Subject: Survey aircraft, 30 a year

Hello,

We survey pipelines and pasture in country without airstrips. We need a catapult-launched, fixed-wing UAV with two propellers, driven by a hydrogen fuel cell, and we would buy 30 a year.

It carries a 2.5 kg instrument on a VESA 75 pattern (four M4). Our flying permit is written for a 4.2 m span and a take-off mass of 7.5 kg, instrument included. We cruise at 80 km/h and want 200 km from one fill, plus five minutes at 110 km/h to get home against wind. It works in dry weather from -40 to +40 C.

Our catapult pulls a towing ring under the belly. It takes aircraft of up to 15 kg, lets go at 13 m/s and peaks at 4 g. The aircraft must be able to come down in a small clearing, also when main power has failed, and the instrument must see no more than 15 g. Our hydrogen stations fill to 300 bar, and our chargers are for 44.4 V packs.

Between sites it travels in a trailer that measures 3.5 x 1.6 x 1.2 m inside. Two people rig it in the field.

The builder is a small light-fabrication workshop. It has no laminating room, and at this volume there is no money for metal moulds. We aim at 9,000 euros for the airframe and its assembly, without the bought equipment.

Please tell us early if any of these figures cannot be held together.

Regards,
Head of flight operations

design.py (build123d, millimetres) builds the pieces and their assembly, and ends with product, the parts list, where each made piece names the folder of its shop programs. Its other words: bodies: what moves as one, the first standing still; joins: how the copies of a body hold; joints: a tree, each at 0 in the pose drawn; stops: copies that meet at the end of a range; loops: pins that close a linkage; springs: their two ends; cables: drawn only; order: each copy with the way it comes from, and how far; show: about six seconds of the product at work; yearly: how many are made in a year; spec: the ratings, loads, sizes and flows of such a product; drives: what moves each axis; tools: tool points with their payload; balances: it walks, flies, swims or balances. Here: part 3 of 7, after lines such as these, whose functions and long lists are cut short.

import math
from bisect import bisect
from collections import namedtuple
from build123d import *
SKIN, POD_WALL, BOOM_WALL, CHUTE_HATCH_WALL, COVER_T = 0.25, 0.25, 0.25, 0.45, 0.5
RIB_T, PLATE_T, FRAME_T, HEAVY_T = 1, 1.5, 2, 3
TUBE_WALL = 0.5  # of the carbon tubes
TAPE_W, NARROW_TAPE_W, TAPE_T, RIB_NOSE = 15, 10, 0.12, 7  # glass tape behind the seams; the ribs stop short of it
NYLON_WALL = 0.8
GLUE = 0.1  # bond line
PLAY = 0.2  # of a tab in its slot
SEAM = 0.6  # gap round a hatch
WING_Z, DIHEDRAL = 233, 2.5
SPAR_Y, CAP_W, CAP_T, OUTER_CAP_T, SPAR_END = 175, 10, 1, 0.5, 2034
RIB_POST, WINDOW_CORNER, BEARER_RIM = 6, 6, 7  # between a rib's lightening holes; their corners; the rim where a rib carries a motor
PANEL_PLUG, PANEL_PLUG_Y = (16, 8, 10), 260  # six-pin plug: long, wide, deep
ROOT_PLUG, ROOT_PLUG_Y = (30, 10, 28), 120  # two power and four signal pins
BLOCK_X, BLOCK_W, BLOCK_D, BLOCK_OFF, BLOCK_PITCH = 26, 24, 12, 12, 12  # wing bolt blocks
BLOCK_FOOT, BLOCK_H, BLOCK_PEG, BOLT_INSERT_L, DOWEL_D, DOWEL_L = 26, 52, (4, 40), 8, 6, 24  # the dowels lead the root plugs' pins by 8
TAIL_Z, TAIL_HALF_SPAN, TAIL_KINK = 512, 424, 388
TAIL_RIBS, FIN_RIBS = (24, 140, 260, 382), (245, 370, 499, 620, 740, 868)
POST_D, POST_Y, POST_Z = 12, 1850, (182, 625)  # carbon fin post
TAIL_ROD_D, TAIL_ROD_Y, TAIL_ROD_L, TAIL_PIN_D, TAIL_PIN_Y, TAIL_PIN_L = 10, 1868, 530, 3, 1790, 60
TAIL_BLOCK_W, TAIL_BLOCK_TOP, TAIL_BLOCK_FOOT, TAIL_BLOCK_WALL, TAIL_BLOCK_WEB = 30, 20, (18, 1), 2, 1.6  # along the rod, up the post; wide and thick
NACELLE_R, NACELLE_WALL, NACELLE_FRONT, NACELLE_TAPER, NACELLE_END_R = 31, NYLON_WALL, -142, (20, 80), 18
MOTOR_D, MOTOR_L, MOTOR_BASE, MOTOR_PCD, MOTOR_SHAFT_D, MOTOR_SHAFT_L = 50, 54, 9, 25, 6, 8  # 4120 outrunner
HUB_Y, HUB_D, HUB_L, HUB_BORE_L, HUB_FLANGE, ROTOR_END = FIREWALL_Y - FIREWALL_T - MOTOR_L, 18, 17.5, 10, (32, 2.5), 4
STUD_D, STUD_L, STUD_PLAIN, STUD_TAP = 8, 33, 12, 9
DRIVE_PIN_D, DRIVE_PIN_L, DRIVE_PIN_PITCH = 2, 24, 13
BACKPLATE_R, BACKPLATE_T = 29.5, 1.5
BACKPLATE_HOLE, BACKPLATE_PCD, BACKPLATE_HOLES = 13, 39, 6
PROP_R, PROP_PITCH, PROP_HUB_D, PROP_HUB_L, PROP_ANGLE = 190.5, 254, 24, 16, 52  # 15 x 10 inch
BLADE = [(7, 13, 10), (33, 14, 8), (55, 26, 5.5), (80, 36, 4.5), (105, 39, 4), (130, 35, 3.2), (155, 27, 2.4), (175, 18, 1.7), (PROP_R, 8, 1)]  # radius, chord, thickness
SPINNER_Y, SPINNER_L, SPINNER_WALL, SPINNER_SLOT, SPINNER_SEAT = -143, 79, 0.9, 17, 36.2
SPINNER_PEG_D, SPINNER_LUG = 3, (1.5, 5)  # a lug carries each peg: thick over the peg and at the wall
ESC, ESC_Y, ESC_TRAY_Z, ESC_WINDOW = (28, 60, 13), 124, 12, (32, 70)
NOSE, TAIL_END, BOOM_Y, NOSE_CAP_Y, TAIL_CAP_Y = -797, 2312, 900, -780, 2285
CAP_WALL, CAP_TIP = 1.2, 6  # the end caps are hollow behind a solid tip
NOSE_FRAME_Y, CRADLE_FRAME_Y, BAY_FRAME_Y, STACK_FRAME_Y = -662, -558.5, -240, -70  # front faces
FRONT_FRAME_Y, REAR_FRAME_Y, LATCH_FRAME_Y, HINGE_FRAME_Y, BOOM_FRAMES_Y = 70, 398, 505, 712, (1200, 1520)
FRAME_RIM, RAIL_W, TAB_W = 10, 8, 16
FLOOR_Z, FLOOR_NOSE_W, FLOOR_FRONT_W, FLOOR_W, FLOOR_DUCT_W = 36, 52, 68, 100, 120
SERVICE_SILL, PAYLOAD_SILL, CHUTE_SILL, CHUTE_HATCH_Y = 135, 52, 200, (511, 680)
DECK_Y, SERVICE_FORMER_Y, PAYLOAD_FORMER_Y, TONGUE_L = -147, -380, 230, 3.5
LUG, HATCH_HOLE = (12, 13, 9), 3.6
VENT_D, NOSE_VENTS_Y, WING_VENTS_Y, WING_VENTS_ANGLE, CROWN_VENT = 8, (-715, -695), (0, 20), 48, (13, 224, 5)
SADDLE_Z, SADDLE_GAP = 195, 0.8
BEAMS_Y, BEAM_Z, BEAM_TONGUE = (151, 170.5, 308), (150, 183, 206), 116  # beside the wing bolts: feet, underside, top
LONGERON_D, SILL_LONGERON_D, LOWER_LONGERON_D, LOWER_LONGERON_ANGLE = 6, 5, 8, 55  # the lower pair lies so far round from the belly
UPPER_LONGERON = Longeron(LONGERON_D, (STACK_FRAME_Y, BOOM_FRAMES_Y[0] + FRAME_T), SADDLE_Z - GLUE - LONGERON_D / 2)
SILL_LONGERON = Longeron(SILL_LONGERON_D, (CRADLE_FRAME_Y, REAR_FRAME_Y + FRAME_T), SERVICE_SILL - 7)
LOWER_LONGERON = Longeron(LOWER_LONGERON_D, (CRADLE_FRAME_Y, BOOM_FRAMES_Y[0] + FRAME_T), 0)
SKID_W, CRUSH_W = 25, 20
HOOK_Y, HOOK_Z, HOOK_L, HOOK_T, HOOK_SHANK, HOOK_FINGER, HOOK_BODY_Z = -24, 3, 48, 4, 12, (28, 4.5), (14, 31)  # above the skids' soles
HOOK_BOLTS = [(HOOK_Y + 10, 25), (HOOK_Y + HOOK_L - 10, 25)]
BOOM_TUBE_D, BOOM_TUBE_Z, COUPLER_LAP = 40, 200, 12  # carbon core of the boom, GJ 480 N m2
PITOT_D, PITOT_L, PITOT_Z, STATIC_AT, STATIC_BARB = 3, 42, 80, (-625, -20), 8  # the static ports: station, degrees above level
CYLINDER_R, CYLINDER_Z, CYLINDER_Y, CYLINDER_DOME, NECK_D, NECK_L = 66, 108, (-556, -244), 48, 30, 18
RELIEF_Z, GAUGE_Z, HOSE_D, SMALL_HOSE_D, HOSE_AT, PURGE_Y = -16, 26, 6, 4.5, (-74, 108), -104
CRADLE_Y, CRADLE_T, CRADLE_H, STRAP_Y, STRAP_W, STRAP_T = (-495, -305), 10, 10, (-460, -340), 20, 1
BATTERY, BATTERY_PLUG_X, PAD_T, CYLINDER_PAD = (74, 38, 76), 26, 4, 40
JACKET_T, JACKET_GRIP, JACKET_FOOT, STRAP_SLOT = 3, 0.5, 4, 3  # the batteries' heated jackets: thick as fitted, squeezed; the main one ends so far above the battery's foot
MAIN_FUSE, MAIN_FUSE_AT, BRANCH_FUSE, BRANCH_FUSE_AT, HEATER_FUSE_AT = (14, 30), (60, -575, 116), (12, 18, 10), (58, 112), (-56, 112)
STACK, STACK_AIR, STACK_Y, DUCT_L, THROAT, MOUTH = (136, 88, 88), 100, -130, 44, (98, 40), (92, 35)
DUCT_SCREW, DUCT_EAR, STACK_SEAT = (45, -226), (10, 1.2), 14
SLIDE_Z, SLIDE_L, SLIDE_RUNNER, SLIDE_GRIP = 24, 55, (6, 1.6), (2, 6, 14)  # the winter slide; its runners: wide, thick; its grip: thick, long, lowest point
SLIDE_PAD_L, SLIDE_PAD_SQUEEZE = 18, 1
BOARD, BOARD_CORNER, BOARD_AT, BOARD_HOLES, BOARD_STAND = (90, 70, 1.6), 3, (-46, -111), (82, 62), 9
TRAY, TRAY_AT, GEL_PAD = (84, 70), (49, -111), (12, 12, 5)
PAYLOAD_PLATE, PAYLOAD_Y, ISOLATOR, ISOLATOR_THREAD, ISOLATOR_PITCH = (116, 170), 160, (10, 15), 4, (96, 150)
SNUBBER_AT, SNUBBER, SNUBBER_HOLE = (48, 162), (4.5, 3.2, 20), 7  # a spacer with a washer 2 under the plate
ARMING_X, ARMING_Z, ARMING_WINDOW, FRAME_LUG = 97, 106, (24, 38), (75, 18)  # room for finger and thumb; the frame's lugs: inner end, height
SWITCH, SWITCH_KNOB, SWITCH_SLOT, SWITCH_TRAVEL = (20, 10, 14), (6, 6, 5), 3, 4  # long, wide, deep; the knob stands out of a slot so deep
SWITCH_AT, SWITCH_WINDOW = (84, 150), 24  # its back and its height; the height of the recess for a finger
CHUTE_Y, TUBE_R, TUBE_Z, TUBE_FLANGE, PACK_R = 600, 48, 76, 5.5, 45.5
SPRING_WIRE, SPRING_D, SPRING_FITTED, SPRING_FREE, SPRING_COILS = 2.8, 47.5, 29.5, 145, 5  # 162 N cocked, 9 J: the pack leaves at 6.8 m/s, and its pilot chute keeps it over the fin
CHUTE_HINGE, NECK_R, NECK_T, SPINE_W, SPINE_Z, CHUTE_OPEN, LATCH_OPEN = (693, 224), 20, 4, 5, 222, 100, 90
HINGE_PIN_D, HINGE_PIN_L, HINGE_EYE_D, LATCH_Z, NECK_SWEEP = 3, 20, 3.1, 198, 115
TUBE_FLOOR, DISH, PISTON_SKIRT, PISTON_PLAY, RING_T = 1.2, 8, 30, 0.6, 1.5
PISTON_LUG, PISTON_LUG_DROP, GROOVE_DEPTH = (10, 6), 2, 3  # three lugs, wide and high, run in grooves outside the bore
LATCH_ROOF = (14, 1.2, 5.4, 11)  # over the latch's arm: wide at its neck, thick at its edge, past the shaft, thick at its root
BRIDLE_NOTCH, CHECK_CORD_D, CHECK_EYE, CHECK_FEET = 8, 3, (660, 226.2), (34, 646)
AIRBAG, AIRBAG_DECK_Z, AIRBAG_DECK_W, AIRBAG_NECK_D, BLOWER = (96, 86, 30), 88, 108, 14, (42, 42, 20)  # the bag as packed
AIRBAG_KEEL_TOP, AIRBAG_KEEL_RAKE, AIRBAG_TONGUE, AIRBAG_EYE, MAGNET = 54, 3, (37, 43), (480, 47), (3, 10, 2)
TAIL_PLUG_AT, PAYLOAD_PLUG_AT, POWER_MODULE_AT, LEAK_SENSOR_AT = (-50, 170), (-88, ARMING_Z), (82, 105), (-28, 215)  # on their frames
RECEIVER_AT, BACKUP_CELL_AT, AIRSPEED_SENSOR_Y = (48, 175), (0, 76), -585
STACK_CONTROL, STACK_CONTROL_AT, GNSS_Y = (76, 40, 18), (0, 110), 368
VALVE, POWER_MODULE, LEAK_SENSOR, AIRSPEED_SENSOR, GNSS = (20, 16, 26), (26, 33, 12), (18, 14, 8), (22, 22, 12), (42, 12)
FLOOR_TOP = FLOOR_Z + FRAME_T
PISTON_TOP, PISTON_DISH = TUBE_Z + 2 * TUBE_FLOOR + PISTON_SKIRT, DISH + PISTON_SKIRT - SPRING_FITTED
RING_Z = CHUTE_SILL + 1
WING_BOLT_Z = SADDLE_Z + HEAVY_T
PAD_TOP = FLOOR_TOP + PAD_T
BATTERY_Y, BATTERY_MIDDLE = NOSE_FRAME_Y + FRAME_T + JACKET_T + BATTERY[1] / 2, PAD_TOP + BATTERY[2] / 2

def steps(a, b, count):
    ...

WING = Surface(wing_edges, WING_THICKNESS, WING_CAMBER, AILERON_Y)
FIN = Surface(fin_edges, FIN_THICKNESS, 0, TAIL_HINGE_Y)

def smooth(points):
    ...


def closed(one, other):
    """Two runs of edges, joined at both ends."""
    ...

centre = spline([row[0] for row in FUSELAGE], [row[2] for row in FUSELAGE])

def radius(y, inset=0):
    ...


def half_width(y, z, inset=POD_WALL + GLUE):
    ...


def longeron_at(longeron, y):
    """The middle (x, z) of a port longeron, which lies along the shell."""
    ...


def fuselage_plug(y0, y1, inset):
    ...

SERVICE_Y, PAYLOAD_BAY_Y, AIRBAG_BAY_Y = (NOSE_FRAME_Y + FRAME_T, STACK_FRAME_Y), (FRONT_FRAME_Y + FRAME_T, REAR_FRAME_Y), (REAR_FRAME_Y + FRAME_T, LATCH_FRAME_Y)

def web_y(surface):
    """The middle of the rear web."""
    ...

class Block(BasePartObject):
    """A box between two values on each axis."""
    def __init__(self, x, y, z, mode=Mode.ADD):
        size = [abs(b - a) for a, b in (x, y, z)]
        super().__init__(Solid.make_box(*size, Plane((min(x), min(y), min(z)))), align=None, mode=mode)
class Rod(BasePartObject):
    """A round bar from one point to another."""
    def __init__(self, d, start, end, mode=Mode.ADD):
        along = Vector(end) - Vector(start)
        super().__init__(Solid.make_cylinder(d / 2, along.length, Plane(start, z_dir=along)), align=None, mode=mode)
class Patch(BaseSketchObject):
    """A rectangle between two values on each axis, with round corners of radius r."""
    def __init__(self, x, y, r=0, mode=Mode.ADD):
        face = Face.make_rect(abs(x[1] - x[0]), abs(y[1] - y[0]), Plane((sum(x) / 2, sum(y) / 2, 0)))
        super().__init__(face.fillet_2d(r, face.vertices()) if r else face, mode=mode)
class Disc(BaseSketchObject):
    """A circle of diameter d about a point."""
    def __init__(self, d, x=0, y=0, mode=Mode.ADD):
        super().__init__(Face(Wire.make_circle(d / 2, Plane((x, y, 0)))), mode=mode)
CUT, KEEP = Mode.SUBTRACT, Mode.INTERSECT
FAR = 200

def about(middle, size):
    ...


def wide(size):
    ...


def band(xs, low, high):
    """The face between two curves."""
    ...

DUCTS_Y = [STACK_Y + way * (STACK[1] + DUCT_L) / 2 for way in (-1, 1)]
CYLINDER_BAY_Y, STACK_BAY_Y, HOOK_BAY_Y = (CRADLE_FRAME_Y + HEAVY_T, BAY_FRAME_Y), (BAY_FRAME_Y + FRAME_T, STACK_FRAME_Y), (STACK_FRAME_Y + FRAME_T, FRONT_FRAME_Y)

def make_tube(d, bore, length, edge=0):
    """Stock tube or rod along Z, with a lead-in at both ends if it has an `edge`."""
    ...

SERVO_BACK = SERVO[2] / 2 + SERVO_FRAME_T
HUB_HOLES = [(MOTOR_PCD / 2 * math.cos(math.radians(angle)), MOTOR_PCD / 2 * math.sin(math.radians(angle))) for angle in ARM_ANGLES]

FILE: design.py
def make_motor_rotor():
    """Its face takes a bolt-on hub: four M3 on a 25 mm circle, round the 6 mm shaft."""
    with BuildPart() as rotor:
        Rod(MOTOR_D, (0, 0, MOTOR_BASE + 1), (0, 0, MOTOR_L))
        chamfer(rotor.edges().sort_by(Axis.Z)[-1], 2)
        Rod(42, (0, 0, 0), (0, 0, MOTOR_L - ROTOR_END), mode=CUT)
        with PolarLocations(18.5, 12):
            Rod(4.5, (0, 0, MOTOR_L - ROTOR_END), (0, 0, MOTOR_L), mode=CUT)
        for x, y in HUB_HOLES:
            Rod(3, (x, y, MOTOR_L - ROTOR_END), (x, y, MOTOR_L), mode=CUT)
        Rod(12, (0, 0, MOTOR_L - 7.9), (0, 0, MOTOR_L))
        Rod(MOTOR_SHAFT_D, (0, 0, 0), (0, 0, MOTOR_L + MOTOR_SHAFT_L))
    return rotor.part


HUB_BORE, HUB_EDGE = MOTOR_SHAFT_D + 0.02, 0.5


def make_propeller_hub():
    """Centred on the 6 mm motor shaft and screwed to the rotor's face; its M8 stud takes an 8 mm propeller bore."""
    top, rim, flange = HUB_L + STUD_L, HUB_FLANGE[0] / 2, HUB_FLANGE[1]
    with BuildPart() as hub:
        with BuildSketch(Plane.XZ):
            Polygon((0, HUB_BORE_L + 1.7), (HUB_BORE / 2 - 0.1, HUB_BORE_L), (HUB_BORE / 2, HUB_BORE_L - 0.8), (HUB_BORE / 2, HUB_EDGE), (HUB_BORE / 2 + HUB_EDGE, 0),
                    (rim - HUB_EDGE, 0), (rim, HUB_EDGE), (rim, flange), (HUB_D / 2, flange), (HUB_D / 2, HUB_L - HUB_EDGE), (HUB_D / 2 - HUB_EDGE, HUB_L), (STUD_D / 2, HUB_L),
                    (STUD_D / 2, top - 1), (STUD_D / 2 - 1, top), (1.5, top), (1.5, top - STUD_TAP), (1.25, top - STUD_TAP), (1.25, top - STUD_TAP - 2), (0, top - STUD_TAP - 2.7), align=None)
        revolve(axis=Axis.Z)
        for x, y in HUB_HOLES:
            Rod(3.4, (x, y, 0), (x, y, flange), mode=CUT)
        for y in wide(DRIVE_PIN_PITCH):
            Rod(DRIVE_PIN_D + 0.03, (0, y, 0), (0, y, HUB_L), mode=CUT)
    return hub.part


def make_backplate():
    with BuildPart() as plate:
        with BuildSketch():
            Circle(BACKPLATE_R)
            Circle((STUD_D + 0.4) / 2, mode=CUT)
            with PolarLocations(BACKPLATE_PCD / 2, BACKPLATE_HOLES):
                Circle(BACKPLATE_HOLE / 2, mode=CUT)
            for y in wide(DRIVE_PIN_PITCH):
                Disc(DRIVE_PIN_D + PLAY, 0, y, mode=CUT)
        extrude(amount=BACKPLATE_T)
    return plate.part


def blade_section(r, chord, thickness):
    points = [(0, chord / 2 * math.cos(t), thickness / 2.2 * math.sin(t) * (1 - 0.45 * math.cos(t)) + 0.03 * chord * math.sin(t) ** 2) for t in steps(0, 2 * math.pi, 16)]
    pitch = math.degrees(math.atan2(PROP_PITCH, 2 * math.pi * max(r, 25)))
    return Pos(r, 0, PROP_HUB_L / 2) * Rot(-pitch, 0, 0) * Wire([smooth(points[:9]), smooth(points[8:])])


def make_propeller(hand):
    """Each turns its upper blade outboard."""
    blade = Solid.make_loft([blade_section(*row) for row in BLADE])
    with BuildPart() as propeller:
        Rod(PROP_HUB_D, (0, 0, 0), (0, 0, PROP_HUB_L))
        with PolarLocations(0, 2):
            add(blade)
        Rod(STUD_D + 0.05, (0, 0, 0), (0, 0, PROP_HUB_L), mode=CUT)
        for y in wide(DRIVE_PIN_PITCH):
            Rod(DRIVE_PIN_D + PLAY, (0, y, 0), (0, y, PROP_HUB_L / 2), mode=CUT)
        if hand < 0:
            mirror(about=Plane.YZ, mode=Mode.REPLACE)
    return propeller.part


SPINNER_STEP = SPINNER_Y - (HUB_Y - HUB_L - BACKPLATE_T)


def make_spinner_peg():
    """Bears on the outer edge of a hole in the backplate."""
    at, wall = (BACKPLATE_PCD + BACKPLATE_HOLE - SPINNER_PEG_D) / 2 - GLUE, NACELLE_R - 0.5
    tip, (low, high) = at - SPINNER_PEG_D / 2 - 0.5, SPINNER_LUG
    with BuildPart() as peg:
        Rod(SPINNER_PEG_D, (at, 0, 0), (at, 0, SPINNER_STEP))
        chamfer(peg.edges().sort_by(Axis.Z)[0], SPINNER_STEP - BACKPLATE_T)
        with BuildSketch(Plane.XZ):
            Polygon((tip, SPINNER_STEP), (wall, SPINNER_STEP), (wall, SPINNER_STEP + high), (tip, SPINNER_STEP + low), align=None)
        extrude(amount=SPINNER_PEG_D / 2 + 0.2, both=True)
    return peg.part


def make_spinner():
    """The blades' slots part its skirt; two pegs hold each half in at speed."""
    def ogive(r, length, end):
        return [(r * (1 - (z / length) ** 2) ** 0.65, z) for z in (end * math.sin(t) for t in steps(0, math.pi / 2.2, 8))]
    outside, inside = ogive(NACELLE_R, SPINNER_L, SPINNER_L - 0.3), ogive(NACELLE_R - SPINNER_WALL, SPINNER_L - 2, SPINNER_L - 6)
    peg, pitch = make_spinner_peg(), 360 / BACKPLATE_HOLES
    with BuildPart() as spinner:
        with BuildSketch(Plane.XZ):
            with BuildLine():
                Spline(*outside)
                Spline(*inside)
                Line(outside[0], inside[0])
                Polyline(outside[-1], (3, outside[-1][1]), (3, SPINNER_SEAT), (1.7, SPINNER_SEAT), (1.7, SPINNER_SEAT - 2.6), (4, SPINNER_SEAT - 2.6), (4, inside[-1][1]), inside[-1])
            make_face()
            Patch((BACKPLATE_R + GLUE, NACELLE_R - 0.5), (0, SPINNER_STEP))  # centres on the backplate and seats on its face
            Patch((BACKPLATE_R - 1.3, NACELLE_R - 0.5), (SPINNER_STEP, SPINNER_STEP + 2))
        revolve(axis=Axis.Z)
        with BuildSketch(Plane.YZ):
            SlotCenterToCenter(2 * SPINNER_STEP + PROP_HUB_L, SPINNER_SLOT, rotation=90)
        extrude(amount=NACELLE_R + 1, both=True, mode=CUT)
        with PolarLocations(0, 2), Locations(Rot(0, 0, pitch), Rot(0, 0, 2 * pitch)):
            add(peg)
    return spinner.part


def make_speed_controller():
    with BuildPart() as controller:
        Block(wide(ESC[0]), wide(ESC[1]), (0, ESC[2]))
        with GridLocations(4, 0, 6, 1):  # heat sink
            Block(wide(2), (-ESC[1] / 2 + 16, ESC[1] / 2), (ESC[2] - 4, ESC[2]), mode=CUT)
    return controller.part


# ================================================================ frames, floor and sills
def frame_circle(y, wall=POD_WALL, thick=FRAME_T):
    """The radius and the centre height of a square-edged frame, which follows the shell at its smaller face."""
    middle = centre(min(y, y + thick, key=radius))
    return min(radius(at, wall + GLUE) - abs(centre(at) - middle) for at in (y, y + thick)), middle


def longerons_at(y):
    """(x, z, d) of the longerons that pass a station."""
    return [place for tube in (UPPER_LONGERON, SILL_LONGERON, LOWER_LONGERON) if tube.span[0] < y < tube.span[1] for place in pair(*longeron_at(tube, y), tube.d)]


def longeron_notch(x, z, d, play=2 * PLAY):
    """Open to the side from which the longeron is laid in."""
    with BuildSketch() as notch:
        with Locations((x + math.copysign(FAR / 8, x), z)):
            SlotCenterToCenter(FAR / 4, d + play)
    return notch.sketch


def frame(y, top=2 * FAR, opening=None, slots=(), holes=(), lugs=(), wall=POD_WALL, thick=FRAME_T):
    """A frame up to `top`, open inside its rim between two heights, with slots and lugs (x, z, wide, high) and holes (x, z, d).
    It has notches for the longerons, and flats that clear the seam tapes."""
    (r, middle), longerons = frame_circle(y, wall, thick), longerons_at(y + thick / 2)
    flat = math.sqrt(r ** 2 - (TAPE_W / 2) ** 2) - TAPE_T - GLUE
    with BuildSketch() as window:
        Disc(2 * (r - FRAME_RIM), 0, middle)
        Patch(wide(2 * FAR), opening or (0, 2 * FAR), mode=KEEP)
        for x, z, w, h in lugs:
            Patch(about(x, w), about(z, h), 3, mode=CUT)
        for x, z, d in longerons:
            Disc(d + 2 * FRAME_RIM, x, z, mode=CUT)
    with BuildPart() as plate:
        with BuildSketch(Plane.XZ):
            Disc(2 * r, 0, middle)
            Patch(wide(2 * FAR), (middle - flat, min(top, middle + flat)), mode=KEEP)
            if opening:
                add(window.sketch, mode=CUT)
            for x, z, w, h in slots:
                Patch(about(x, w + PLAY), about(z, h + PLAY), mode=CUT)
            for x, z, d in holes:
                Disc(d, x, z, mode=CUT)
            for place in longerons:
                add(longeron_notch(*place), mode=CUT)
        extrude(amount=-thick)
    return plate.part


def pair(x, *rest):
    return [(x, *rest), (-x, *rest)]


SILL_TAB_X, SADDLE_TAB_X, DECK_TAB_X = 25, 30, 38
FLOOR_SLOT = (0, FLOOR_Z + FRAME_T / 2, TAB_W, FRAME_T)
SADDLE_SLOTS = pair(SADDLE_TAB_X, SADDLE_Z + HEAVY_T / 2, TAB_W, HEAVY_T)
DECK_SLOTS = pair(DECK_TAB_X, CHUTE_SILL - PLATE_T / 2, TAB_W, PLATE_T)
AIRBAG_DECK_SLOTS, AIRBAG_WALL_Z = pair(DECK_TAB_X, AIRBAG_DECK_Z + PLATE_T / 2, TAB_W, PLATE_T), AIRBAG_DECK_Z + PLATE_T + RIB_POST


def rail_notches(y):
    return pair(half_width(y + FRAME_T / 2, PAYLOAD_SILL) - RAIL_W - PLAY + 15, PAYLOAD_SILL + PLATE_T / 2, 30, PLATE_T)


NOSE_GROMMET, HOSE_GROMMET, LEAD_GROMMET = (46, 103, 14), (-55, CYLINDER_Z, 24), (62, 98, 12)

def make_nose_frame():
    """The battery, in its jacket, is strapped to its rear face."""
    return frame(NOSE_FRAME_Y, slots=[(0, SERVICE_SILL + PLATE_T / 2, TAB_W + 1, PLATE_T + 1), *pair(SILL_TAB_X, SERVICE_SILL - PLATE_T / 2, TAB_W, PLATE_T), FLOOR_SLOT,
                                      *pair(BATTERY[0] / 2 + JACKET_T + STRAP_SLOT / 2, BATTERY_MIDDLE, STRAP_SLOT - PLAY, STRAP_W + 1)],
                 holes=[*pair(*NOSE_GROMMET), (0, 113, 28), *pair(19, 80, 28), (0, 52, 16)])


def make_cradle_frame():
    """A yoke round the cylinder's neck: the shoulder bears on it in a hard landing."""
    with BuildPart() as yoke:
        add(frame(CRADLE_FRAME_Y, SERVICE_SILL - PLATE_T, slots=[(0, FLOOR_SLOT[1], FLOOR_NOSE_W, FRAME_T)], thick=HEAVY_T,
                  holes=[HOSE_GROMMET, LEAD_GROMMET, (MAIN_FUSE_AT[0], MAIN_FUSE_AT[2], MAIN_FUSE[0] + PLAY), *pair(36, 68, 40)]))
        with BuildSketch(Plane.XZ):
            with Locations((0, CYLINDER_Z + FAR / 4)):
                SlotCenterToCenter(FAR / 2, NECK_D + 1, rotation=90)
        extrude(amount=-HEAVY_T, mode=CUT)
    return yoke.part


BAY_GROMMET = (74, 72, 16)


def make_bay_frame():
    return frame(BAY_FRAME_Y, SERVICE_SILL - PLATE_T, slots=[(0, FLOOR_SLOT[1], FLOOR_FRONT_W, FRAME_T)], holes=[(0, 66, 38), *pair(42, 70, 34), (*HOSE_AT, HOSE_D + 2), *pair(*BAY_GROMMET)])


def make_stack_frame():
    return frame(STACK_FRAME_Y, opening=(0, 2 * FAR), slots=[(0, PAD_TOP / 2, FLOOR_DUCT_W + 4, PAD_TOP)], holes=pair(*CROWN_VENT))


def make_front_wing_frame():
    return frame(FRONT_FRAME_Y, SADDLE_Z + 11, (FLOOR_TOP + 3, SADDLE_Z - 6), [FLOOR_SLOT, *SADDLE_SLOTS, *rail_notches(FRONT_FRAME_Y), (*PAYLOAD_PLUG_AT, *PANEL_PLUG[:2])],
                 lugs=[*pair(FRAME_LUG[0] + FAR / 4, ARMING_Z, FAR / 2, FRAME_LUG[1]), (SWITCH_AT[0] + FAR / 4, SWITCH_AT[1], FAR / 2, SWITCH[0])])


def make_rear_wing_frame():
    """Its foot walls the airbag's bay, takes the tongues of both belly hatches, and carries the backup cell."""
    tongues = [(0, PAYLOAD_SILL - PLATE_T / 2, TAB_W + 1, PLATE_T + 1), (0, sum(AIRBAG_TONGUE) / 2, HEAVY_T + PLAY, AIRBAG_TONGUE[1] - AIRBAG_TONGUE[0])]
    return frame(REAR_FRAME_Y, SADDLE_Z + 25, (AIRBAG_WALL_Z, SADDLE_Z - 6), [*tongues, *SADDLE_SLOTS, *AIRBAG_DECK_SLOTS, *rail_notches(REAR_FRAME_Y)], pair(45, 71, 24))


def make_latch_frame():
    return frame(LATCH_FRAME_Y, opening=(AIRBAG_WALL_Z, LATCH_Z - 42), slots=[*DECK_SLOTS, *AIRBAG_DECK_SLOTS, (*TAIL_PLUG_AT, *PANEL_PLUG[:2])], holes=[*pair(25, 68, 28), *pair(26, 213, 18)])


def make_hinge_frame():
    return frame(HINGE_FRAME_Y, opening=(0, BOOM_TUBE_Z - BOOM_TUBE_D / 2 - FRAME_RIM), slots=DECK_SLOTS, holes=[(0, BOOM_TUBE_Z, BOOM_TUBE_D + GLUE)])


def make_boom_frame(y):
    low, high = centre(y) - radius(y), BOOM_TUBE_Z - BOOM_TUBE_D / 2
    return frame(y, holes=[(0, BOOM_TUBE_Z, BOOM_TUBE_D + GLUE), (0, round((low + high) / 2), round(high - low) - 12)], wall=BOOM_WALL)


def make_hatch_former(y, sill, side):
    r, middle = frame_circle(y, thick=PLATE_T)
    with BuildPart() as former:
        with BuildSketch(Plane.XZ):
            Disc(2 * r, 0, middle)
            Disc(2 * (r - RAIL_W), 0, middle, mode=CUT)
            Patch(wide(2 * FAR), (sill + side * PLATE_T, sill + side * FAR), mode=KEEP)
        extrude(amount=-PLATE_T)
    return former.part


def plan(y0, y1, z0, z1, inset=0):
    """The pod's inside, seen from above, for a level plate between two heights."""
    ys = steps(y0, y1, 12)
    return Face(closed(*([smooth([(way * (min(half_width(y, z) for z in (z0, z1)) - inset), y) for y in ys])] for way in (1, -1))))


def make_service_sill():
    """The frame round the service opening; its rear deck carries the board and the avionics."""
    level = (SERVICE_SILL - PLATE_T, SERVICE_SILL)
    with BuildPart() as sill:
        with BuildSketch():
            add(plan(*SERVICE_Y, *level))
            add(plan(SERVICE_Y[0] + JACKET_T - 0.5, DECK_Y, *level, RAIL_W), mode=CUT)
            for x in wide(2 * SILL_TAB_X):
                Patch(about(x, TAB_W), (NOSE_FRAME_Y, SERVICE_Y[0]))
            Patch(about(BOARD_AT[0], 60), about(BOARD_AT[1], 40), 8, mode=CUT)
            Patch(about(TRAY_AT[0], 44), about(TRAY_AT[1], 50), 8, mode=CUT)
        extrude(amount=PLATE_T)
    return sill.part


def make_hatch_frame(tongue_end, open_end, sill, side):
    """A U that lies on the sill, with a tongue at its closed end."""
    way, level = math.copysign(1, open_end - tongue_end), (sill, sill + side * PLATE_T)
    with BuildPart() as rails:
        with BuildSketch():
            add(plan(tongue_end + way, open_end - 2 * way, *level))
            add(plan(tongue_end + way * (RAIL_W + 1), open_end, *level, RAIL_W), mode=CUT)
            Patch(wide(TAB_W), (tongue_end + way, tongue_end + way * (1 - TONGUE_L)))
        extrude(amount=side * PLATE_T)
    return rails.part


def make_payload_rail():
    ends, level = (FRONT_FRAME_Y, REAR_FRAME_Y + FRAME_T), (PAYLOAD_SILL, PAYLOAD_SILL + PLATE_T)
    with BuildPart() as rail:
        with BuildSketch():
            add(plan(*ends, *level))
            add(plan(ends[0] - 1, ends[1] + 1, *level, RAIL_W), mode=CUT)
            Patch((0, FAR), (0, 3 * FAR), mode=KEEP)
        extrude(amount=PLATE_T / 2, both=True)
    return rail.part


def make_longeron(tube, hand=1):
    """A straight tube, sprung into the frames and bonded along the shell. The upper and lower pairs carry the tail's bending from the boom tube
    to the wing frames; the lower pair and the pair under the sill carry the nose's, from the cylinder's yoke to behind the wing bolts."""
    with BuildPart() as longeron:
        with BuildLine() as path:
            Spline(*((hand * x, y, z - tube.level) for y in steps(*tube.span, round((tube.span[1] - tube.span[0]) / 50)) for x, z in [longeron_at(tube, y)]))
        with BuildSketch(Plane(path.line @ 0, z_dir=path.line % 0)):
            Circle(tube.d / 2)
            Circle(tube.d / 2 - TUBE_WALL, mode=CUT)
        sweep()
    return longeron.part


KEEL_Y, KEEL_X, KEEL_TABS = (DUCTS_Y[1] + DUCT_L / 2, FRONT_FRAME_Y), (HOOK_T + FRAME_T) / 2, (-20, 46)
DUCT_SCREWS = pair(*DUCT_SCREW)


def make_floor():
    with BuildPart() as floor:
        with BuildSketch():
            Patch(wide(TAB_W), (NOSE_FRAME_Y, FRONT_FRAME_Y + FRAME_T))
            Patch(wide(FLOOR_NOSE_W), (SERVICE_Y[0], CYLINDER_BAY_Y[0]))
            Patch(wide(FLOOR_FRONT_W), (CYLINDER_BAY_Y[0], BAY_FRAME_Y + FRAME_T))
            Patch(wide(FLOOR_W), (BAY_FRAME_Y + FRAME_T, FRONT_FRAME_Y))
            Patch(wide(FLOOR_DUCT_W), (BAY_FRAME_Y + FRAME_T, DUCTS_Y[0] + THROAT[1] / 2 + FRAME_RIM))
            Patch(wide(FLOOR_DUCT_W), about(DUCTS_Y[1], THROAT[1] + 2 * FRAME_RIM))
            for y in DUCTS_Y:
                Patch(wide(THROAT[0] + 2 * PLAY), about(y, THROAT[1] + 2 * PLAY), mode=CUT)
            for x, y in DUCT_SCREWS:
                Disc(3.4, x, y, mode=CUT)
            for way in (1, -1):
                for y in KEEL_TABS:
                    Patch(about(way * KEEL_X, FRAME_T + PLAY), about(y, TAB_W + PLAY), mode=CUT)
                for y in ((-546, -504), (-484, -410), (-400, -318), (-296, -250)):
                    Patch(about(way * 19, 16), y, 6, mode=CUT)
                Patch(about(way * 26, 28), (KEEL_Y[0] + FRAME_RIM, FRONT_FRAME_Y - FRAME_RIM), 8, mode=CUT)
            Patch(wide(FLOOR_W - 2 * STACK_SEAT), about(STACK_Y, STACK[1] - 2 * STACK_SEAT), 10, mode=CUT)
            Patch(wide(FLOOR_NOSE_W - 2 * FRAME_RIM), (BATTERY_Y - BATTERY[1] / 2 + RAIL_W, AIRSPEED_SENSOR_Y - AIRSPEED_SENSOR[1] / 2 - 4), 8, mode=CUT)
        extrude(amount=FRAME_T)
    return floor.part


def belly_inside(y, x, inset):
    return centre(y) - math.sqrt(radius(y, POD_WALL + inset) ** 2 - x ** 2)


def make_crush_block():
    """Fills the belly between the skid and the floor, so that only foam and the flat floor lie under the cylinder."""
    with BuildPart() as block:
        with BuildSketch(Plane.YZ):
            add(band(steps(*CYLINDER_BAY_Y, 8), lambda y: belly_inside(y, CRUSH_W / 2, GLUE), lambda y: FLOOR_TOP + 5))
            Patch((NOSE, 0), (FLOOR_Z, FAR), mode=CUT)
            for y in STRAP_Y:
                Patch(about(y, STRAP_W + 4), (FLOOR_Z - STRAP_T - 1, FAR), mode=CUT)
        extrude(amount=CRUSH_W / 2, both=True)
    return block.part


def make_keel():
    """One on each side of the launch hook, behind the fuel cell, with nothing above it."""
    with BuildPart() as keel:
        with BuildSketch(Plane.YZ):
            add(band(steps(*KEEL_Y, 4), lambda y: belly_inside(y, KEEL_X + FRAME_T / 2, GLUE), lambda y: FLOOR_TOP + 5))
            Patch((NOSE, FAR), (FLOOR_Z, FAR), mode=CUT)
            for y in KEEL_TABS:
                Patch(about(y, TAB_W), (FLOOR_Z, FLOOR_TOP))
            for y, z in HOOK_BOLTS:
                Disc(3.2, y, z, mode=CUT)
        extrude(amount=FRAME_T / 2, both=True)
    return keel.part


HOOK_FILLET = 3.5


def hook_outline():
    (reach, thick), (low, high) = HOOK_FINGER, HOOK_BODY_Z
    with BuildSketch() as outline:
        Polygon((0, 0), (reach, 0), (reach, thick), (HOOK_SHANK, thick), (HOOK_SHANK, low), (HOOK_L, low), (HOOK_L, high), (0, high), align=None)
        fillet([v for v in outline.vertices() if abs(v.X - HOOK_SHANK) < 0.01], HOOK_FILLET)
        fillet([v for v in outline.vertices() if abs(v.X) + abs(v.Y) < 0.01], 2 * HOOK_FILLET)
        fillet([v for v in outline.vertices() if v.X > reach - 0.01 or v.Y > high - 0.01], 2)
    return outline.sketch


def make_launch_hook():
    """Open to the rear: the catapult's ring slips off as the aircraft overtakes it."""
    with BuildPart() as hook:
        with BuildSketch():
            add(hook_outline())
            for y, z in HOOK_BOLTS:
                Disc(3.2, y - HOOK_Y, z - HOOK_Z, mode=CUT)
        extrude(amount=HOOK_T)
    return hook.part


BLOCKS_Y = [SPAR_Y - PLATE_T / 2, web_y(WING) - RIB_T / 2]
WING_BOLTS = [(x, y - BLOCK_OFF) for y in BLOCKS_Y for x in (BLOCK_X + BLOCK_PITCH / 2, -BLOCK_X - BLOCK_PITCH / 2)]
WING_DOWELS = [(x, BLOCKS_Y[0] - BLOCK_OFF) for x in (BLOCK_X - BLOCK_PITCH / 2, -BLOCK_X + BLOCK_PITCH / 2)]
ISOLATORS = [(x, y) for y in about(PAYLOAD_Y, ISOLATOR_PITCH[1]) for x in wide(ISOLATOR_PITCH[0])]
ROOT_PLUG_X = (HEAVY_T + ROOT_PLUG[1]) / 2


def make_wing_saddle():
    """Wing to pod: four M5 bolts and two 6 mm dowels."""
    with BuildPart() as saddle:
        with BuildSketch():
            add(plan(*PAYLOAD_BAY_Y, SADDLE_Z, WING_BOLT_Z))
            for x in wide(2 * SADDLE_TAB_X):
                Patch(about(x, TAB_W), (FRONT_FRAME_Y, REAR_FRAME_Y + FRAME_T))
            Patch(wide(2 * ROOT_PLUG_X + ROOT_PLUG[1] + PLAY), about(ROOT_PLUG_Y, ROOT_PLUG[0] + PLAY), mode=CUT)
            for x, y in ((76, (182, 300)), (76, (80, 97)), (26, about(GNSS_Y, 26))):
                Patch(wide(x), y, 8, mode=CUT)
            for y in BEAMS_Y:
                Patch(wide(BEAM_TONGUE + PLAY), about(y + HEAVY_T / 2, HEAVY_T + PLAY), mode=CUT)
            for way in (1, -1):
                for x, y in (((46, 68), (100, 143)), ((46, 68), (182, 220)), ((46, 66), (250, 300)), ((24, 66), (334, 386)), ((18, 38), (100, 143))):
                    Patch((way * x[0], way * x[1]), y, 8, mode=CUT)
            for d, places in ((5.5, WING_BOLTS), (DOWEL_D + PLAY, WING_DOWELS), (3.4, ISOLATORS + pair(*SNUBBER_AT)), (8, [(0, GNSS_Y - 34)])):
                for x, y in places:
                    Disc(d, x, y, mode=CUT)
        extrude(amount=HEAVY_T)
    return saddle.part


def make_saddle_beam(y):
    """Passes up through the saddle, and carries a wing bolt's pull out to the pod's sides."""
    (r, middle), (feet, underside, top) = frame_circle(y, thick=HEAVY_T), BEAM_Z
    longerons = pair(*longeron_at(UPPER_LONGERON, y + HEAVY_T / 2), LONGERON_D)
    with BuildSketch() as window:
        Disc(2 * (r - RAIL_W), 0, middle)
        Patch(wide(2 * FAR), (0, underside), mode=KEEP)
        for x, z, d in longerons:
            Disc(d + 2 * FRAME_RIM, x, z, mode=CUT)
    with BuildPart() as beam:
        with BuildSketch(Plane.XZ):
            Disc(2 * r, 0, middle)
            Patch(wide(2 * FAR), (feet, SADDLE_Z), mode=KEEP)
            add(window.sketch, mode=CUT)
            Patch(wide(BEAM_TONGUE), (underside, top), 2)
            for x, z, d in longerons:
                add(longeron_notch(x, z, d, PLAY), mode=CUT)
                Patch((x - math.copysign(d / 3, x), math.copysign(FAR, x)), (z, top), mode=CUT)
        extrude(amount=-HEAVY_T)
    return beam.part


def make_payload_plate():
    """The payload hangs from four M4 pillars on a 75 mm square (VESA 75), 55 mm long to clear the root cables."""
    with BuildPart() as plate:
        with BuildSketch():
            RectangleRounded(*PAYLOAD_PLATE, 9)
            RectangleRounded(50, PAYLOAD_PLATE[1] - 24, 10, mode=CUT)
            with GridLocations(75, 75, 2, 2):
                Circle(4.5 / 2, mode=CUT)
            with GridLocations(*ISOLATOR_PITCH, 2, 2):
                Circle(3.4 / 2, mode=CUT)
            for x, y in pair(*SNUBBER_AT):
                Disc(SNUBBER_HOLE, x, y - PAYLOAD_Y, mode=CUT)
            for x, y in WING_BOLTS[:2]:  # for the key
                Disc(12, x, y - PAYLOAD_Y, mode=CUT)
        extrude(amount=HEAVY_T)
    return plate.part


def make_avionics_tray():
    with BuildPart() as tray:
        with BuildSketch():
            RectangleRounded(*TRAY, 5)
        extrude(amount=PLATE_T)
    return tray.part


def make_parachute_deck():
    """Its upper edges seat on the sloping shell, and a bead of epoxy fills the wedge below them."""
    with BuildPart() as deck:
        with BuildSketch():
            add(plan(LATCH_FRAME_Y + FRAME_T, HINGE_FRAME_Y, CHUTE_SILL - PLATE_T, CHUTE_SILL, -GLUE))
            for x in wide(2 * DECK_TAB_X):
                Patch(about(x, TAB_W), (LATCH_FRAME_Y, HINGE_FRAME_Y + FRAME_T))
            Disc(2 * (TUBE_R + NYLON_WALL) + PLAY, 0, CHUTE_Y, mode=CUT)
            with Locations((0, CHUTE_Y)), PolarLocations(0, 3, 90):
                Patch((0, TUBE_R + GROOVE_DEPTH + NYLON_WALL + PLAY), wide(GROOVE_W + 2 * NYLON_WALL + 2 * PLAY), mode=CUT)
            Patch(wide(LATCH_ROOF[0] + 1), (LATCH_FRAME_Y, LATCH_Y + 5.5), mode=CUT)
            for x in wide(72):
                Patch(about(x, 36), about(CHUTE_Y + 80, 44), 10, mode=CUT)
                Patch(about(x, 40), about(CHUTE_Y - 70, 26), 10, mode=CUT)
            for x in wide(2 * CHECK_FEET[0]):
                Disc(CHECK_CORD_D + 2 * PLAY, x, CHECK_FEET[1], mode=CUT)
        extrude(amount=PLATE_T)
    return deck.part


AIRBAG_Y, MAGNET_Y = AIRBAG_BAY_Y[0] + PAD_T + AIRBAG[1] / 2, LATCH_FRAME_Y - AIRBAG_KEEL_RAKE - SEAM - MAGNET[1] / 2


def make_airbag_deck():
    """The bag hangs under it by its neck, and the blower stands on it."""
    with BuildPart() as deck:
        with BuildSketch():
            Patch(wide(AIRBAG_DECK_W), AIRBAG_BAY_Y)
            for x in wide(2 * DECK_TAB_X):
                Patch(about(x, TAB_W), (REAR_FRAME_Y, LATCH_FRAME_Y + FRAME_T))
                for y in about(sum(AIRBAG_BAY_Y) / 2, 48):
                    Patch(about(x, 18), about(y, 38), 6, mode=CUT)
            Disc(AIRBAG_NECK_D + PLAY, 0, AIRBAG_Y, mode=CUT)
        extrude(amount=PLATE_T)
    return deck.part


def make_airbag_keel():
    """Along the airbag's hatch, over the rear skid: its tongue bears in the rear wing frame, and its magnet under a lug on the latch frame."""
    front, rear = AIRBAG_BAY_Y[0] + PLAY, AIRBAG_BAY_Y[1] - SEAM
    sole, (low, high) = [(y, belly_inside(y, HEAVY_T / 2, GLUE / 2)) for y in steps(front, rear, 4)], AIRBAG_TONGUE
    with BuildPart() as keel:
        with BuildSketch(Plane.YZ):
            with BuildLine():
                Spline(*sole)
                Polyline(sole[-1], (rear - AIRBAG_KEEL_RAKE, AIRBAG_KEEL_TOP), (AIRBAG_Y, AIRBAG_KEEL_TOP), (front, high), (front - TONGUE_L, high - 1), (front - TONGUE_L, low + 2),
                         (front, low + 1), sole[0])
            make_face()
            Disc(CHECK_CORD_D, *AIRBAG_EYE, mode=CUT)
        extrude(amount=HEAVY_T / 2, both=True)
    return keel.part


def make_cylinder_cradle():
    with BuildPart() as cradle:
        with BuildSketch(Plane.XZ):
            Patch(wide(FLOOR_FRONT_W), (0, CRADLE_H))
            Disc(2 * CYLINDER_R, 0, CYLINDER_Z - FLOOR_TOP, mode=CUT)
        extrude(amount=CRADLE_T / 2, both=True)
    return cradle.part


def make_pad(width, length, rim=0):
    with BuildPart() as pad:
        with BuildSketch():
            RectangleRounded(width, length, 6)
            if rim:
                RectangleRounded(width - 2 * rim, length - 2 * rim, 10, mode=CUT)
        extrude(amount=PAD_T)
    return pad.part


# ================================================================ printed fuselage fittings
def end_cap(tip, seam, wall, bore):
    """Closes the fuselage beyond a seam, with a spigot inside the shells."""
    way, axis = math.copysign(1, seam - tip), centre(seam)
    ys = [tip + (seam - tip) * t ** 2 for t in steps(0, 1, 6)]
    with BuildPart() as cap:
        with BuildSketch(Plane.XY.offset(axis)):
            with BuildLine():
                add(smooth([(0, tip), *((radius(y), y) for y in ys[1:])]))
                Polyline((radius(seam), seam), (0, seam), (0, tip))
            make_face()
        revolve(axis=Axis((0, 0, axis), (0, 1, 0)))
        add(fuselage_plug(seam, seam + 8 * way, wall + GLUE))
        with BuildSketch(Plane.XY.offset(axis)):
            mouth, bottom = radius(seam, wall + CAP_WALL), tip + way * CAP_TIP
            Polygon((0, seam + 9 * way), (mouth, seam + 9 * way), (mouth, seam), (radius(bottom, CAP_WALL), bottom), (0, bottom), align=None)
        revolve(axis=Axis((0, 0, axis), (0, 1, 0)), mode=CUT)
        if bore:
            Rod(bore, (0, tip - 1, PITOT_Z), (0, seam, PITOT_Z), mode=CUT)
    return cap.part


def make_nose_cap():
    return end_cap(NOSE, NOSE_CAP_Y, POD_WALL, PITOT_D + PLAY)


def make_tail_cap():
    return end_cap(TAIL_END, TAIL_CAP_Y, BOOM_WALL, 0)


# ---------------------------------------------------------------- inside the fuselage
COUPLER_HOLES = [(0, 143, 56), *pair(38, 172, 24)]


def make_boom_coupler():
    """A sleeve under the seam between pod and boom, with a web round the boom's tube."""
    y0, y1 = about(BOOM_Y, 2 * COUPLER_LAP)
    with BuildPart() as coupler:
        add(fuselage_plug(y0, BOOM_Y, POD_WALL + GLUE / 2))
        add(fuselage_plug(BOOM_Y, y1, BOOM_WALL + GLUE / 2))
        for a, b, wall in ((y0 - 1, BOOM_Y - 0.6, POD_WALL), (BOOM_Y + 0.6, y1 + 1, BOOM_WALL)):
            add(fuselage_plug(a, b, wall + GLUE + NYLON_WALL), mode=CUT)
        Rod(BOOM_TUBE_D + 2.4, (0, y0 + 5, BOOM_TUBE_Z), (0, y1 - 5, BOOM_TUBE_Z))
        for x, z, d in ((0, BOOM_TUBE_Z, BOOM_TUBE_D + PLAY), *COUPLER_HOLES):
            Rod(d, (x, y0, z), (x, y1, z), mode=CUT)
        for ends in zip(longerons_at(y0 - 1), longerons_at(y1 + 1)):
            loft([Plane.XZ.offset(-y) * longeron_notch(*place, PLAY) for y, place in zip((y0 - 1, y1 + 1), ends)], mode=CUT)
    return coupler.part


SOCKET_Y, BOOM_TUBE_END = (POST_Y - 30, web_y(FIN) - RIB_T / 2), POST_Y - 9
SOCKET_HOLE, SOCKET_FLOOR_Z = (-13, BOOM_TUBE_Z, 10), BOOM_TUBE_Z - 7


def make_fin_socket():
    """Ties the boom's tube, the fin's post and the fin's web to the boom's shells."""
    y0, y1 = SOCKET_Y
    with BuildPart() as cross:
        Block(wide(FAR), (y0 + 1, y1 - 1), about(SOCKET_FLOOR_Z, 1.2))
        Block(wide(1.2), (y0 + 1, y1 - 1), (0, POST_Z[0] + 46))
        for y in (POST_Y + 42, POST_Y + 75):
            Rod(24, (-2, y, POST_Z[0] + 28), (2, y, POST_Z[0] + 28), mode=CUT)
            for x in wide(28):
                Rod(16, (x, y, SOCKET_FLOOR_Z - 2), (x, y, SOCKET_FLOOR_Z + 2), mode=CUT)
        add(fuselage_plug(y0, y1, BOOM_WALL + 2 * GLUE), mode=KEEP)
    with BuildPart() as socket:
        for face, way in ((y0, 1), (y1, -1)):
            add(fuselage_plug(face, face + 6 * way, BOOM_WALL + GLUE))
            add(fuselage_plug(face + 1.6 * way, face + 7 * way, BOOM_WALL + GLUE + 1.4), mode=CUT)
        add(cross.part)
        Rod(POST_D + 3, (0, POST_Y, POST_Z[0] - 2), (0, POST_Y, POST_Z[0] + 44))
        Rod(BOOM_TUBE_D + 2.4, (0, y0, BOOM_TUBE_Z), (0, POST_Y - 5, BOOM_TUBE_Z))
        Rod(POST_D + PLAY, (0, POST_Y, POST_Z[0]), (0, POST_Y, WING_Z), mode=CUT)
        Rod(BOOM_TUBE_D + PLAY, (0, y0 - 9, BOOM_TUBE_Z), (0, BOOM_TUBE_END, BOOM_TUBE_Z), mode=CUT)
        x, z, d = SOCKET_HOLE  # the tail's leads leave the tube here
        Rod(d, (x, y0, z), (x, POST_Y - 4, z), mode=CUT)
    return socket.part


def make_tail_block():
    """On the fin's post, at the tailplane's height. A solid wedge leads the tailplane's roll from the rod's sleeve into the post's; a web and a cross wall carry the pin's. X is up."""
    foot, post, rod = FIN_RIBS[2] + RIB_T / 2 - TAIL_Z, POST_D + 2 * TAIL_BLOCK_WALL, TAIL_ROD_D + 2 * TAIL_BLOCK_WALL
    with BuildPart() as block:
        for y, heights, width in ((POST_Y, (foot, TAIL_BLOCK_TOP), post), (TAIL_ROD_Y, wide(rod), TAIL_BLOCK_W)):
            with BuildSketch(Plane.XZ.offset(-y)):
                Patch(heights, wide(width))
        loft()
        Block((foot, TAIL_PIN_D), (TAIL_PIN_Y, POST_Y), wide(TAIL_BLOCK_WEB))
        Block((foot, 0), about(TAIL_PIN_Y, TAIL_BLOCK_WEB), wide(TAIL_BLOCK_FOOT[0]))
        Block((foot, foot + TAIL_BLOCK_FOOT[1]), (TAIL_PIN_Y - 4, POST_Y), wide(TAIL_BLOCK_FOOT[0]))
        Rod(post, (foot, POST_Y, 0), (TAIL_BLOCK_TOP, POST_Y, 0))
        for d, y in ((TAIL_ROD_D, TAIL_ROD_Y), (TAIL_PIN_D, TAIL_PIN_Y)):
            Rod(d + 2 * TAIL_BLOCK_WALL, (0, y, -TAIL_BLOCK_W / 2), (0, y, TAIL_BLOCK_W / 2))
            Rod(d + PLAY, (0, y, -TAIL_BLOCK_W), (0, y, TAIL_BLOCK_W), mode=CUT)
        Rod(POST_D + PLAY, (foot, POST_Y, 0), (TAIL_BLOCK_TOP, POST_Y, 0), mode=CUT)
    return block.part


def make_lug():
    with BuildPart() as lug:
        Block(wide(LUG[0]), wide(LUG[1]), (-LUG[2], 0))
        Rod(4, (0, 0, -LUG[2]), (0, 0, 0), mode=CUT)  # M3 insert
    return lug.part


def make_air_duct(way):
    """From the stack's face down through the floor; its rim seats on the belly, round the opening, and under the floor it is open to the return duct.
    The inlet (way -1) is screwed down, and lifts out to free the stack."""
    def hood(inset):
        top, back = PAD_T + STACK[2] - inset, DUCT_L - inset
        with BuildSketch() as side:
            with BuildLine():
                Polyline((back, 24), (back, inset), (inset, inset), (inset, top), (6, top))
                TangentArc((back, 24), (6, top), tangent=(0, 1))
            make_face()
        return Plane((0, face, FLOOR_TOP), (0, way, 0), (way, 0, 0)) * side.sketch
    face, middle = STACK_Y + way * STACK[1] / 2, DUCTS_Y[way > 0]
    with BuildPart() as duct:
        Block(wide(THROAT[0]), about(middle, THROAT[1]), (0, FLOOR_TOP))
        add(fuselage_plug(*about(middle, DUCT_L), POD_WALL + GLUE), mode=KEEP)
        extrude(hood(0), amount=STACK_AIR / 2, both=True)
        for x, y in DUCT_SCREWS if way < 0 else ():
            Block(about(x, DUCT_EAR[0]), (y - DUCT_EAR[0] / 2, face - DUCT_L), (FLOOR_TOP, FLOOR_TOP + DUCT_EAR[1]))
            Rod(3.4, (x, y, FLOOR_TOP), (x, y, PAD_TOP), mode=CUT)
        extrude(hood(NYLON_WALL + 0.1), amount=STACK_AIR / 2 - NYLON_WALL, both=True, mode=CUT)
        Block(wide(THROAT[0] - 2 * NYLON_WALL), about(middle, THROAT[1] - 2 * NYLON_WALL), (0, FLOOR_TOP + 2), mode=CUT)
        Block(wide(STACK_AIR - 8), about(face, 4), (PAD_TOP + 4, PAD_TOP + STACK[2] - 4), mode=CUT)
        Block(wide(THROAT[0] - 2 * NYLON_WALL), (face, middle), (0, FLOOR_Z), mode=CUT)
    return duct.part


RETURN_Y, RETURN_X = (DUCTS_Y[0] + THROAT[1] / 2 + PLAY, DUCTS_Y[1] - THROAT[1] / 2 - PLAY), THROAT[0] / 2 - NYLON_WALL
RUNNER_X = (RETURN_X - SLIDE_RUNNER[0], RETURN_X)
SLIDE_PAD_Y, SLIDE_PAD_TOP = RETURN_Y[1] - 2 - SLIDE_PAD_L / 2, SLIDE_Z + SLIDE_RUNNER[1] + PAD_T - SLIDE_PAD_SQUEEZE
SLIDE_TRAVEL = DUCTS_Y[1] + THROAT[1] / 2 - NYLON_WALL - RETURN_Y[1] - SLIDE_GRIP[1]


def make_return_duct():
    """Two walls between floor and belly, which lead warm air from the outlet's throat back to the inlet's; ledges carry the winter slide and its pads."""
    rear = RETURN_Y[1]
    with BuildPart() as duct:
        Block(wide(THROAT[0]), (rear - NYLON_WALL, rear), (0, SLIDE_Z))
        Block((RETURN_X, RETURN_X + NYLON_WALL), RETURN_Y, (0, FLOOR_Z))
        Block(RUNNER_X, (rear - SLIDE_L, rear), (SLIDE_Z - NYLON_WALL, SLIDE_Z))
        Block(RUNNER_X, about(SLIDE_PAD_Y, SLIDE_PAD_L), (SLIDE_PAD_TOP, SLIDE_PAD_TOP + SLIDE_RUNNER[1]))
        mirror(about=Plane.YZ)
        Block(wide(FAR), about(STACK_Y, STRAP_W + 2), (FLOOR_Z - STRAP_T - 2 * PLAY, FLOOR_Z), mode=CUT)
        add(fuselage_plug(RETURN_Y[0] - 1, rear + 1, POD_WALL + GLUE), mode=KEEP)
    return duct.part


def make_winter_slide():
    """Pushed home, its wall shuts the return duct. Drawn aft by its grip, through the outlet's mouth, it turns back some 60% of the stack's warm air,
    which brings air of -40 C to +5 C at the inlet. It is set before the flight, and two pads hold it."""
    half = RETURN_X - 1.5 * PLAY
    with BuildPart() as slide:
        Block(wide(2 * half), (-SLIDE_L, 0), (0, NYLON_WALL))
        Block(wide(2 * half), (-NYLON_WALL, 0), (0, FLOOR_Z - SLIDE_Z - 2 * PLAY))
        for way in (1, -1):
            Block((way * RUNNER_X[0], way * half), (-SLIDE_L, 0), (0, SLIDE_RUNNER[1]))
        Block(wide(SLIDE_GRIP[0]), (0, SLIDE_GRIP[1]), (SLIDE_GRIP[2] - SLIDE_Z, FLOOR_Z - SLIDE_Z - 2 * PLAY))
    return slide.part


def make_slide_pad():
    with BuildPart() as pad:
        with BuildSketch():
            RectangleRounded(SLIDE_RUNNER[0] - 2 * PLAY, SLIDE_PAD_L, 1)
        extrude(amount=PAD_T)
    return pad.part


def make_board_carrier():
    with BuildPart() as carrier:
        with BuildSketch():
            RectangleRounded(BOARD_HOLES[0] + 8, BOARD_HOLES[1] + 8, 4)
            RectangleRounded(BOARD_HOLES[0] - 8, BOARD_HOLES[1] - 8, 4, mode=CUT)
        extrude(amount=1)
        with GridLocations(*BOARD_HOLES, 2, 2):
            Rod(7, (0, 0, 0), (0, 0, BOARD_STAND))
            Rod(2.3, (0, 0, 0), (0, 0, BOARD_STAND), mode=CUT)
    return carrier.part


def make_power_board():
    with BuildPart() as board:
        with BuildSketch():
            RectangleRounded(*BOARD[:2], BOARD_CORNER)
            with GridLocations(*BOARD_HOLES, 2, 2):
                Circle(3.2 / 2, mode=CUT)
        extrude(amount=BOARD[2])
    return board.part


# ================================================================ parachute ejector and hatch
LATCH_Y = LATCH_FRAME_Y + FRAME_T + SERVO_BACK
SPRING_SPIGOT = SPRING_D - 2 * SPRING_WIRE - 1


SPRING_SEAT_R, DISH_R, GROOVE_W = SPRING_D / 2 + 1, TUBE_R - 3, PISTON_LUG[0] + 2 * PISTON_PLAY


def dish(level, rim, depth):
    """Half the section of a dished disc, which bears the spring without creeping; `level` is the underside of its rim."""
    underside = [(SPRING_SPIGOT / 2 - 1, level - depth), (SPRING_SEAT_R, level - depth), (DISH_R, level), (rim, level)]
    return [*underside, *((r, z + TUBE_FLOOR) for r, z in reversed(underside))]

def make_ejector_tube():
    """Air enters behind the piston through the spring's spigot."""
    top = RING_Z - TUBE_Z
    with BuildPart() as tube:
        with BuildSketch(Plane.XZ):
            Patch((TUBE_R, TUBE_R + NYLON_WALL), (0, top))
            Patch((TUBE_R, TUBE_R + TUBE_FLANGE), (top - 1, top))
            Polygon(*dish(0, TUBE_R, DISH), align=None)
            Patch((SPRING_SPIGOT / 2 - 1, SPRING_SPIGOT / 2), (-DISH, 7 - DISH))
        revolve(axis=Axis.Z)
        with PolarLocations(0, 3, 90):
            Block((TUBE_R, TUBE_R + GROOVE_DEPTH + NYLON_WALL), wide(GROOVE_W + 2 * NYLON_WALL), (0, top))
            Block((TUBE_R - 1, TUBE_R + GROOVE_DEPTH), wide(GROOVE_W), (TUBE_FLOOR, top), mode=CUT)
    return tube.part


def make_ejector_piston():
    with BuildPart() as piston:
        with BuildSketch(Plane.XZ):
            Polygon(*dish(-TUBE_FLOOR, TUBE_R - PISTON_PLAY, PISTON_DISH), align=None)
            Patch((0, SPRING_SPIGOT / 2), (-PISTON_DISH - NYLON_WALL, -PISTON_DISH))
            Patch((TUBE_R - PISTON_PLAY - NYLON_WALL, TUBE_R - PISTON_PLAY), (-TUBE_FLOOR - PISTON_SKIRT, 0))
            Patch((SPRING_SPIGOT / 2 - 1, SPRING_SPIGOT / 2), (-PISTON_DISH - 7, -PISTON_DISH))
        revolve(axis=Axis.Z)
        with PolarLocations(0, 3, 90):
            Block((TUBE_R - PISTON_PLAY - NYLON_WALL / 2, TUBE_R + GROOVE_DEPTH - PISTON_PLAY), wide(PISTON_LUG[0]), (-PISTON_LUG_DROP - PISTON_LUG[1], -PISTON_LUG_DROP))
    return piston.part


def make_ejector_ring():
    """Closes the grooves and stops the piston's lugs. Its bore is wider than the tube's, so the pack meets no ledge."""
    return make_tube(2 * (TUBE_R + TUBE_FLANGE), 2 * TUBE_R + PISTON_PLAY, RING_T)


def make_ejector_spring():
    return make_tube(SPRING_D, SPRING_D - 2 * SPRING_WIRE, SPRING_FITTED)


def make_parachute():
    with BuildPart() as pack:
        with BuildSketch(Plane.XZ) as section:
            Polygon((0, -PISTON_DISH), (SPRING_SEAT_R, -PISTON_DISH), (DISH_R, 0), (PACK_R, 0), (PACK_R, SPINE_Z - PISTON_TOP), (0, SPINE_Z - PISTON_TOP), align=None)
            fillet(section.vertices().group_by(Axis.Y)[-1].sort_by(Axis.X)[-1], 20)
        revolve(axis=Axis.Z)
    return pack.part
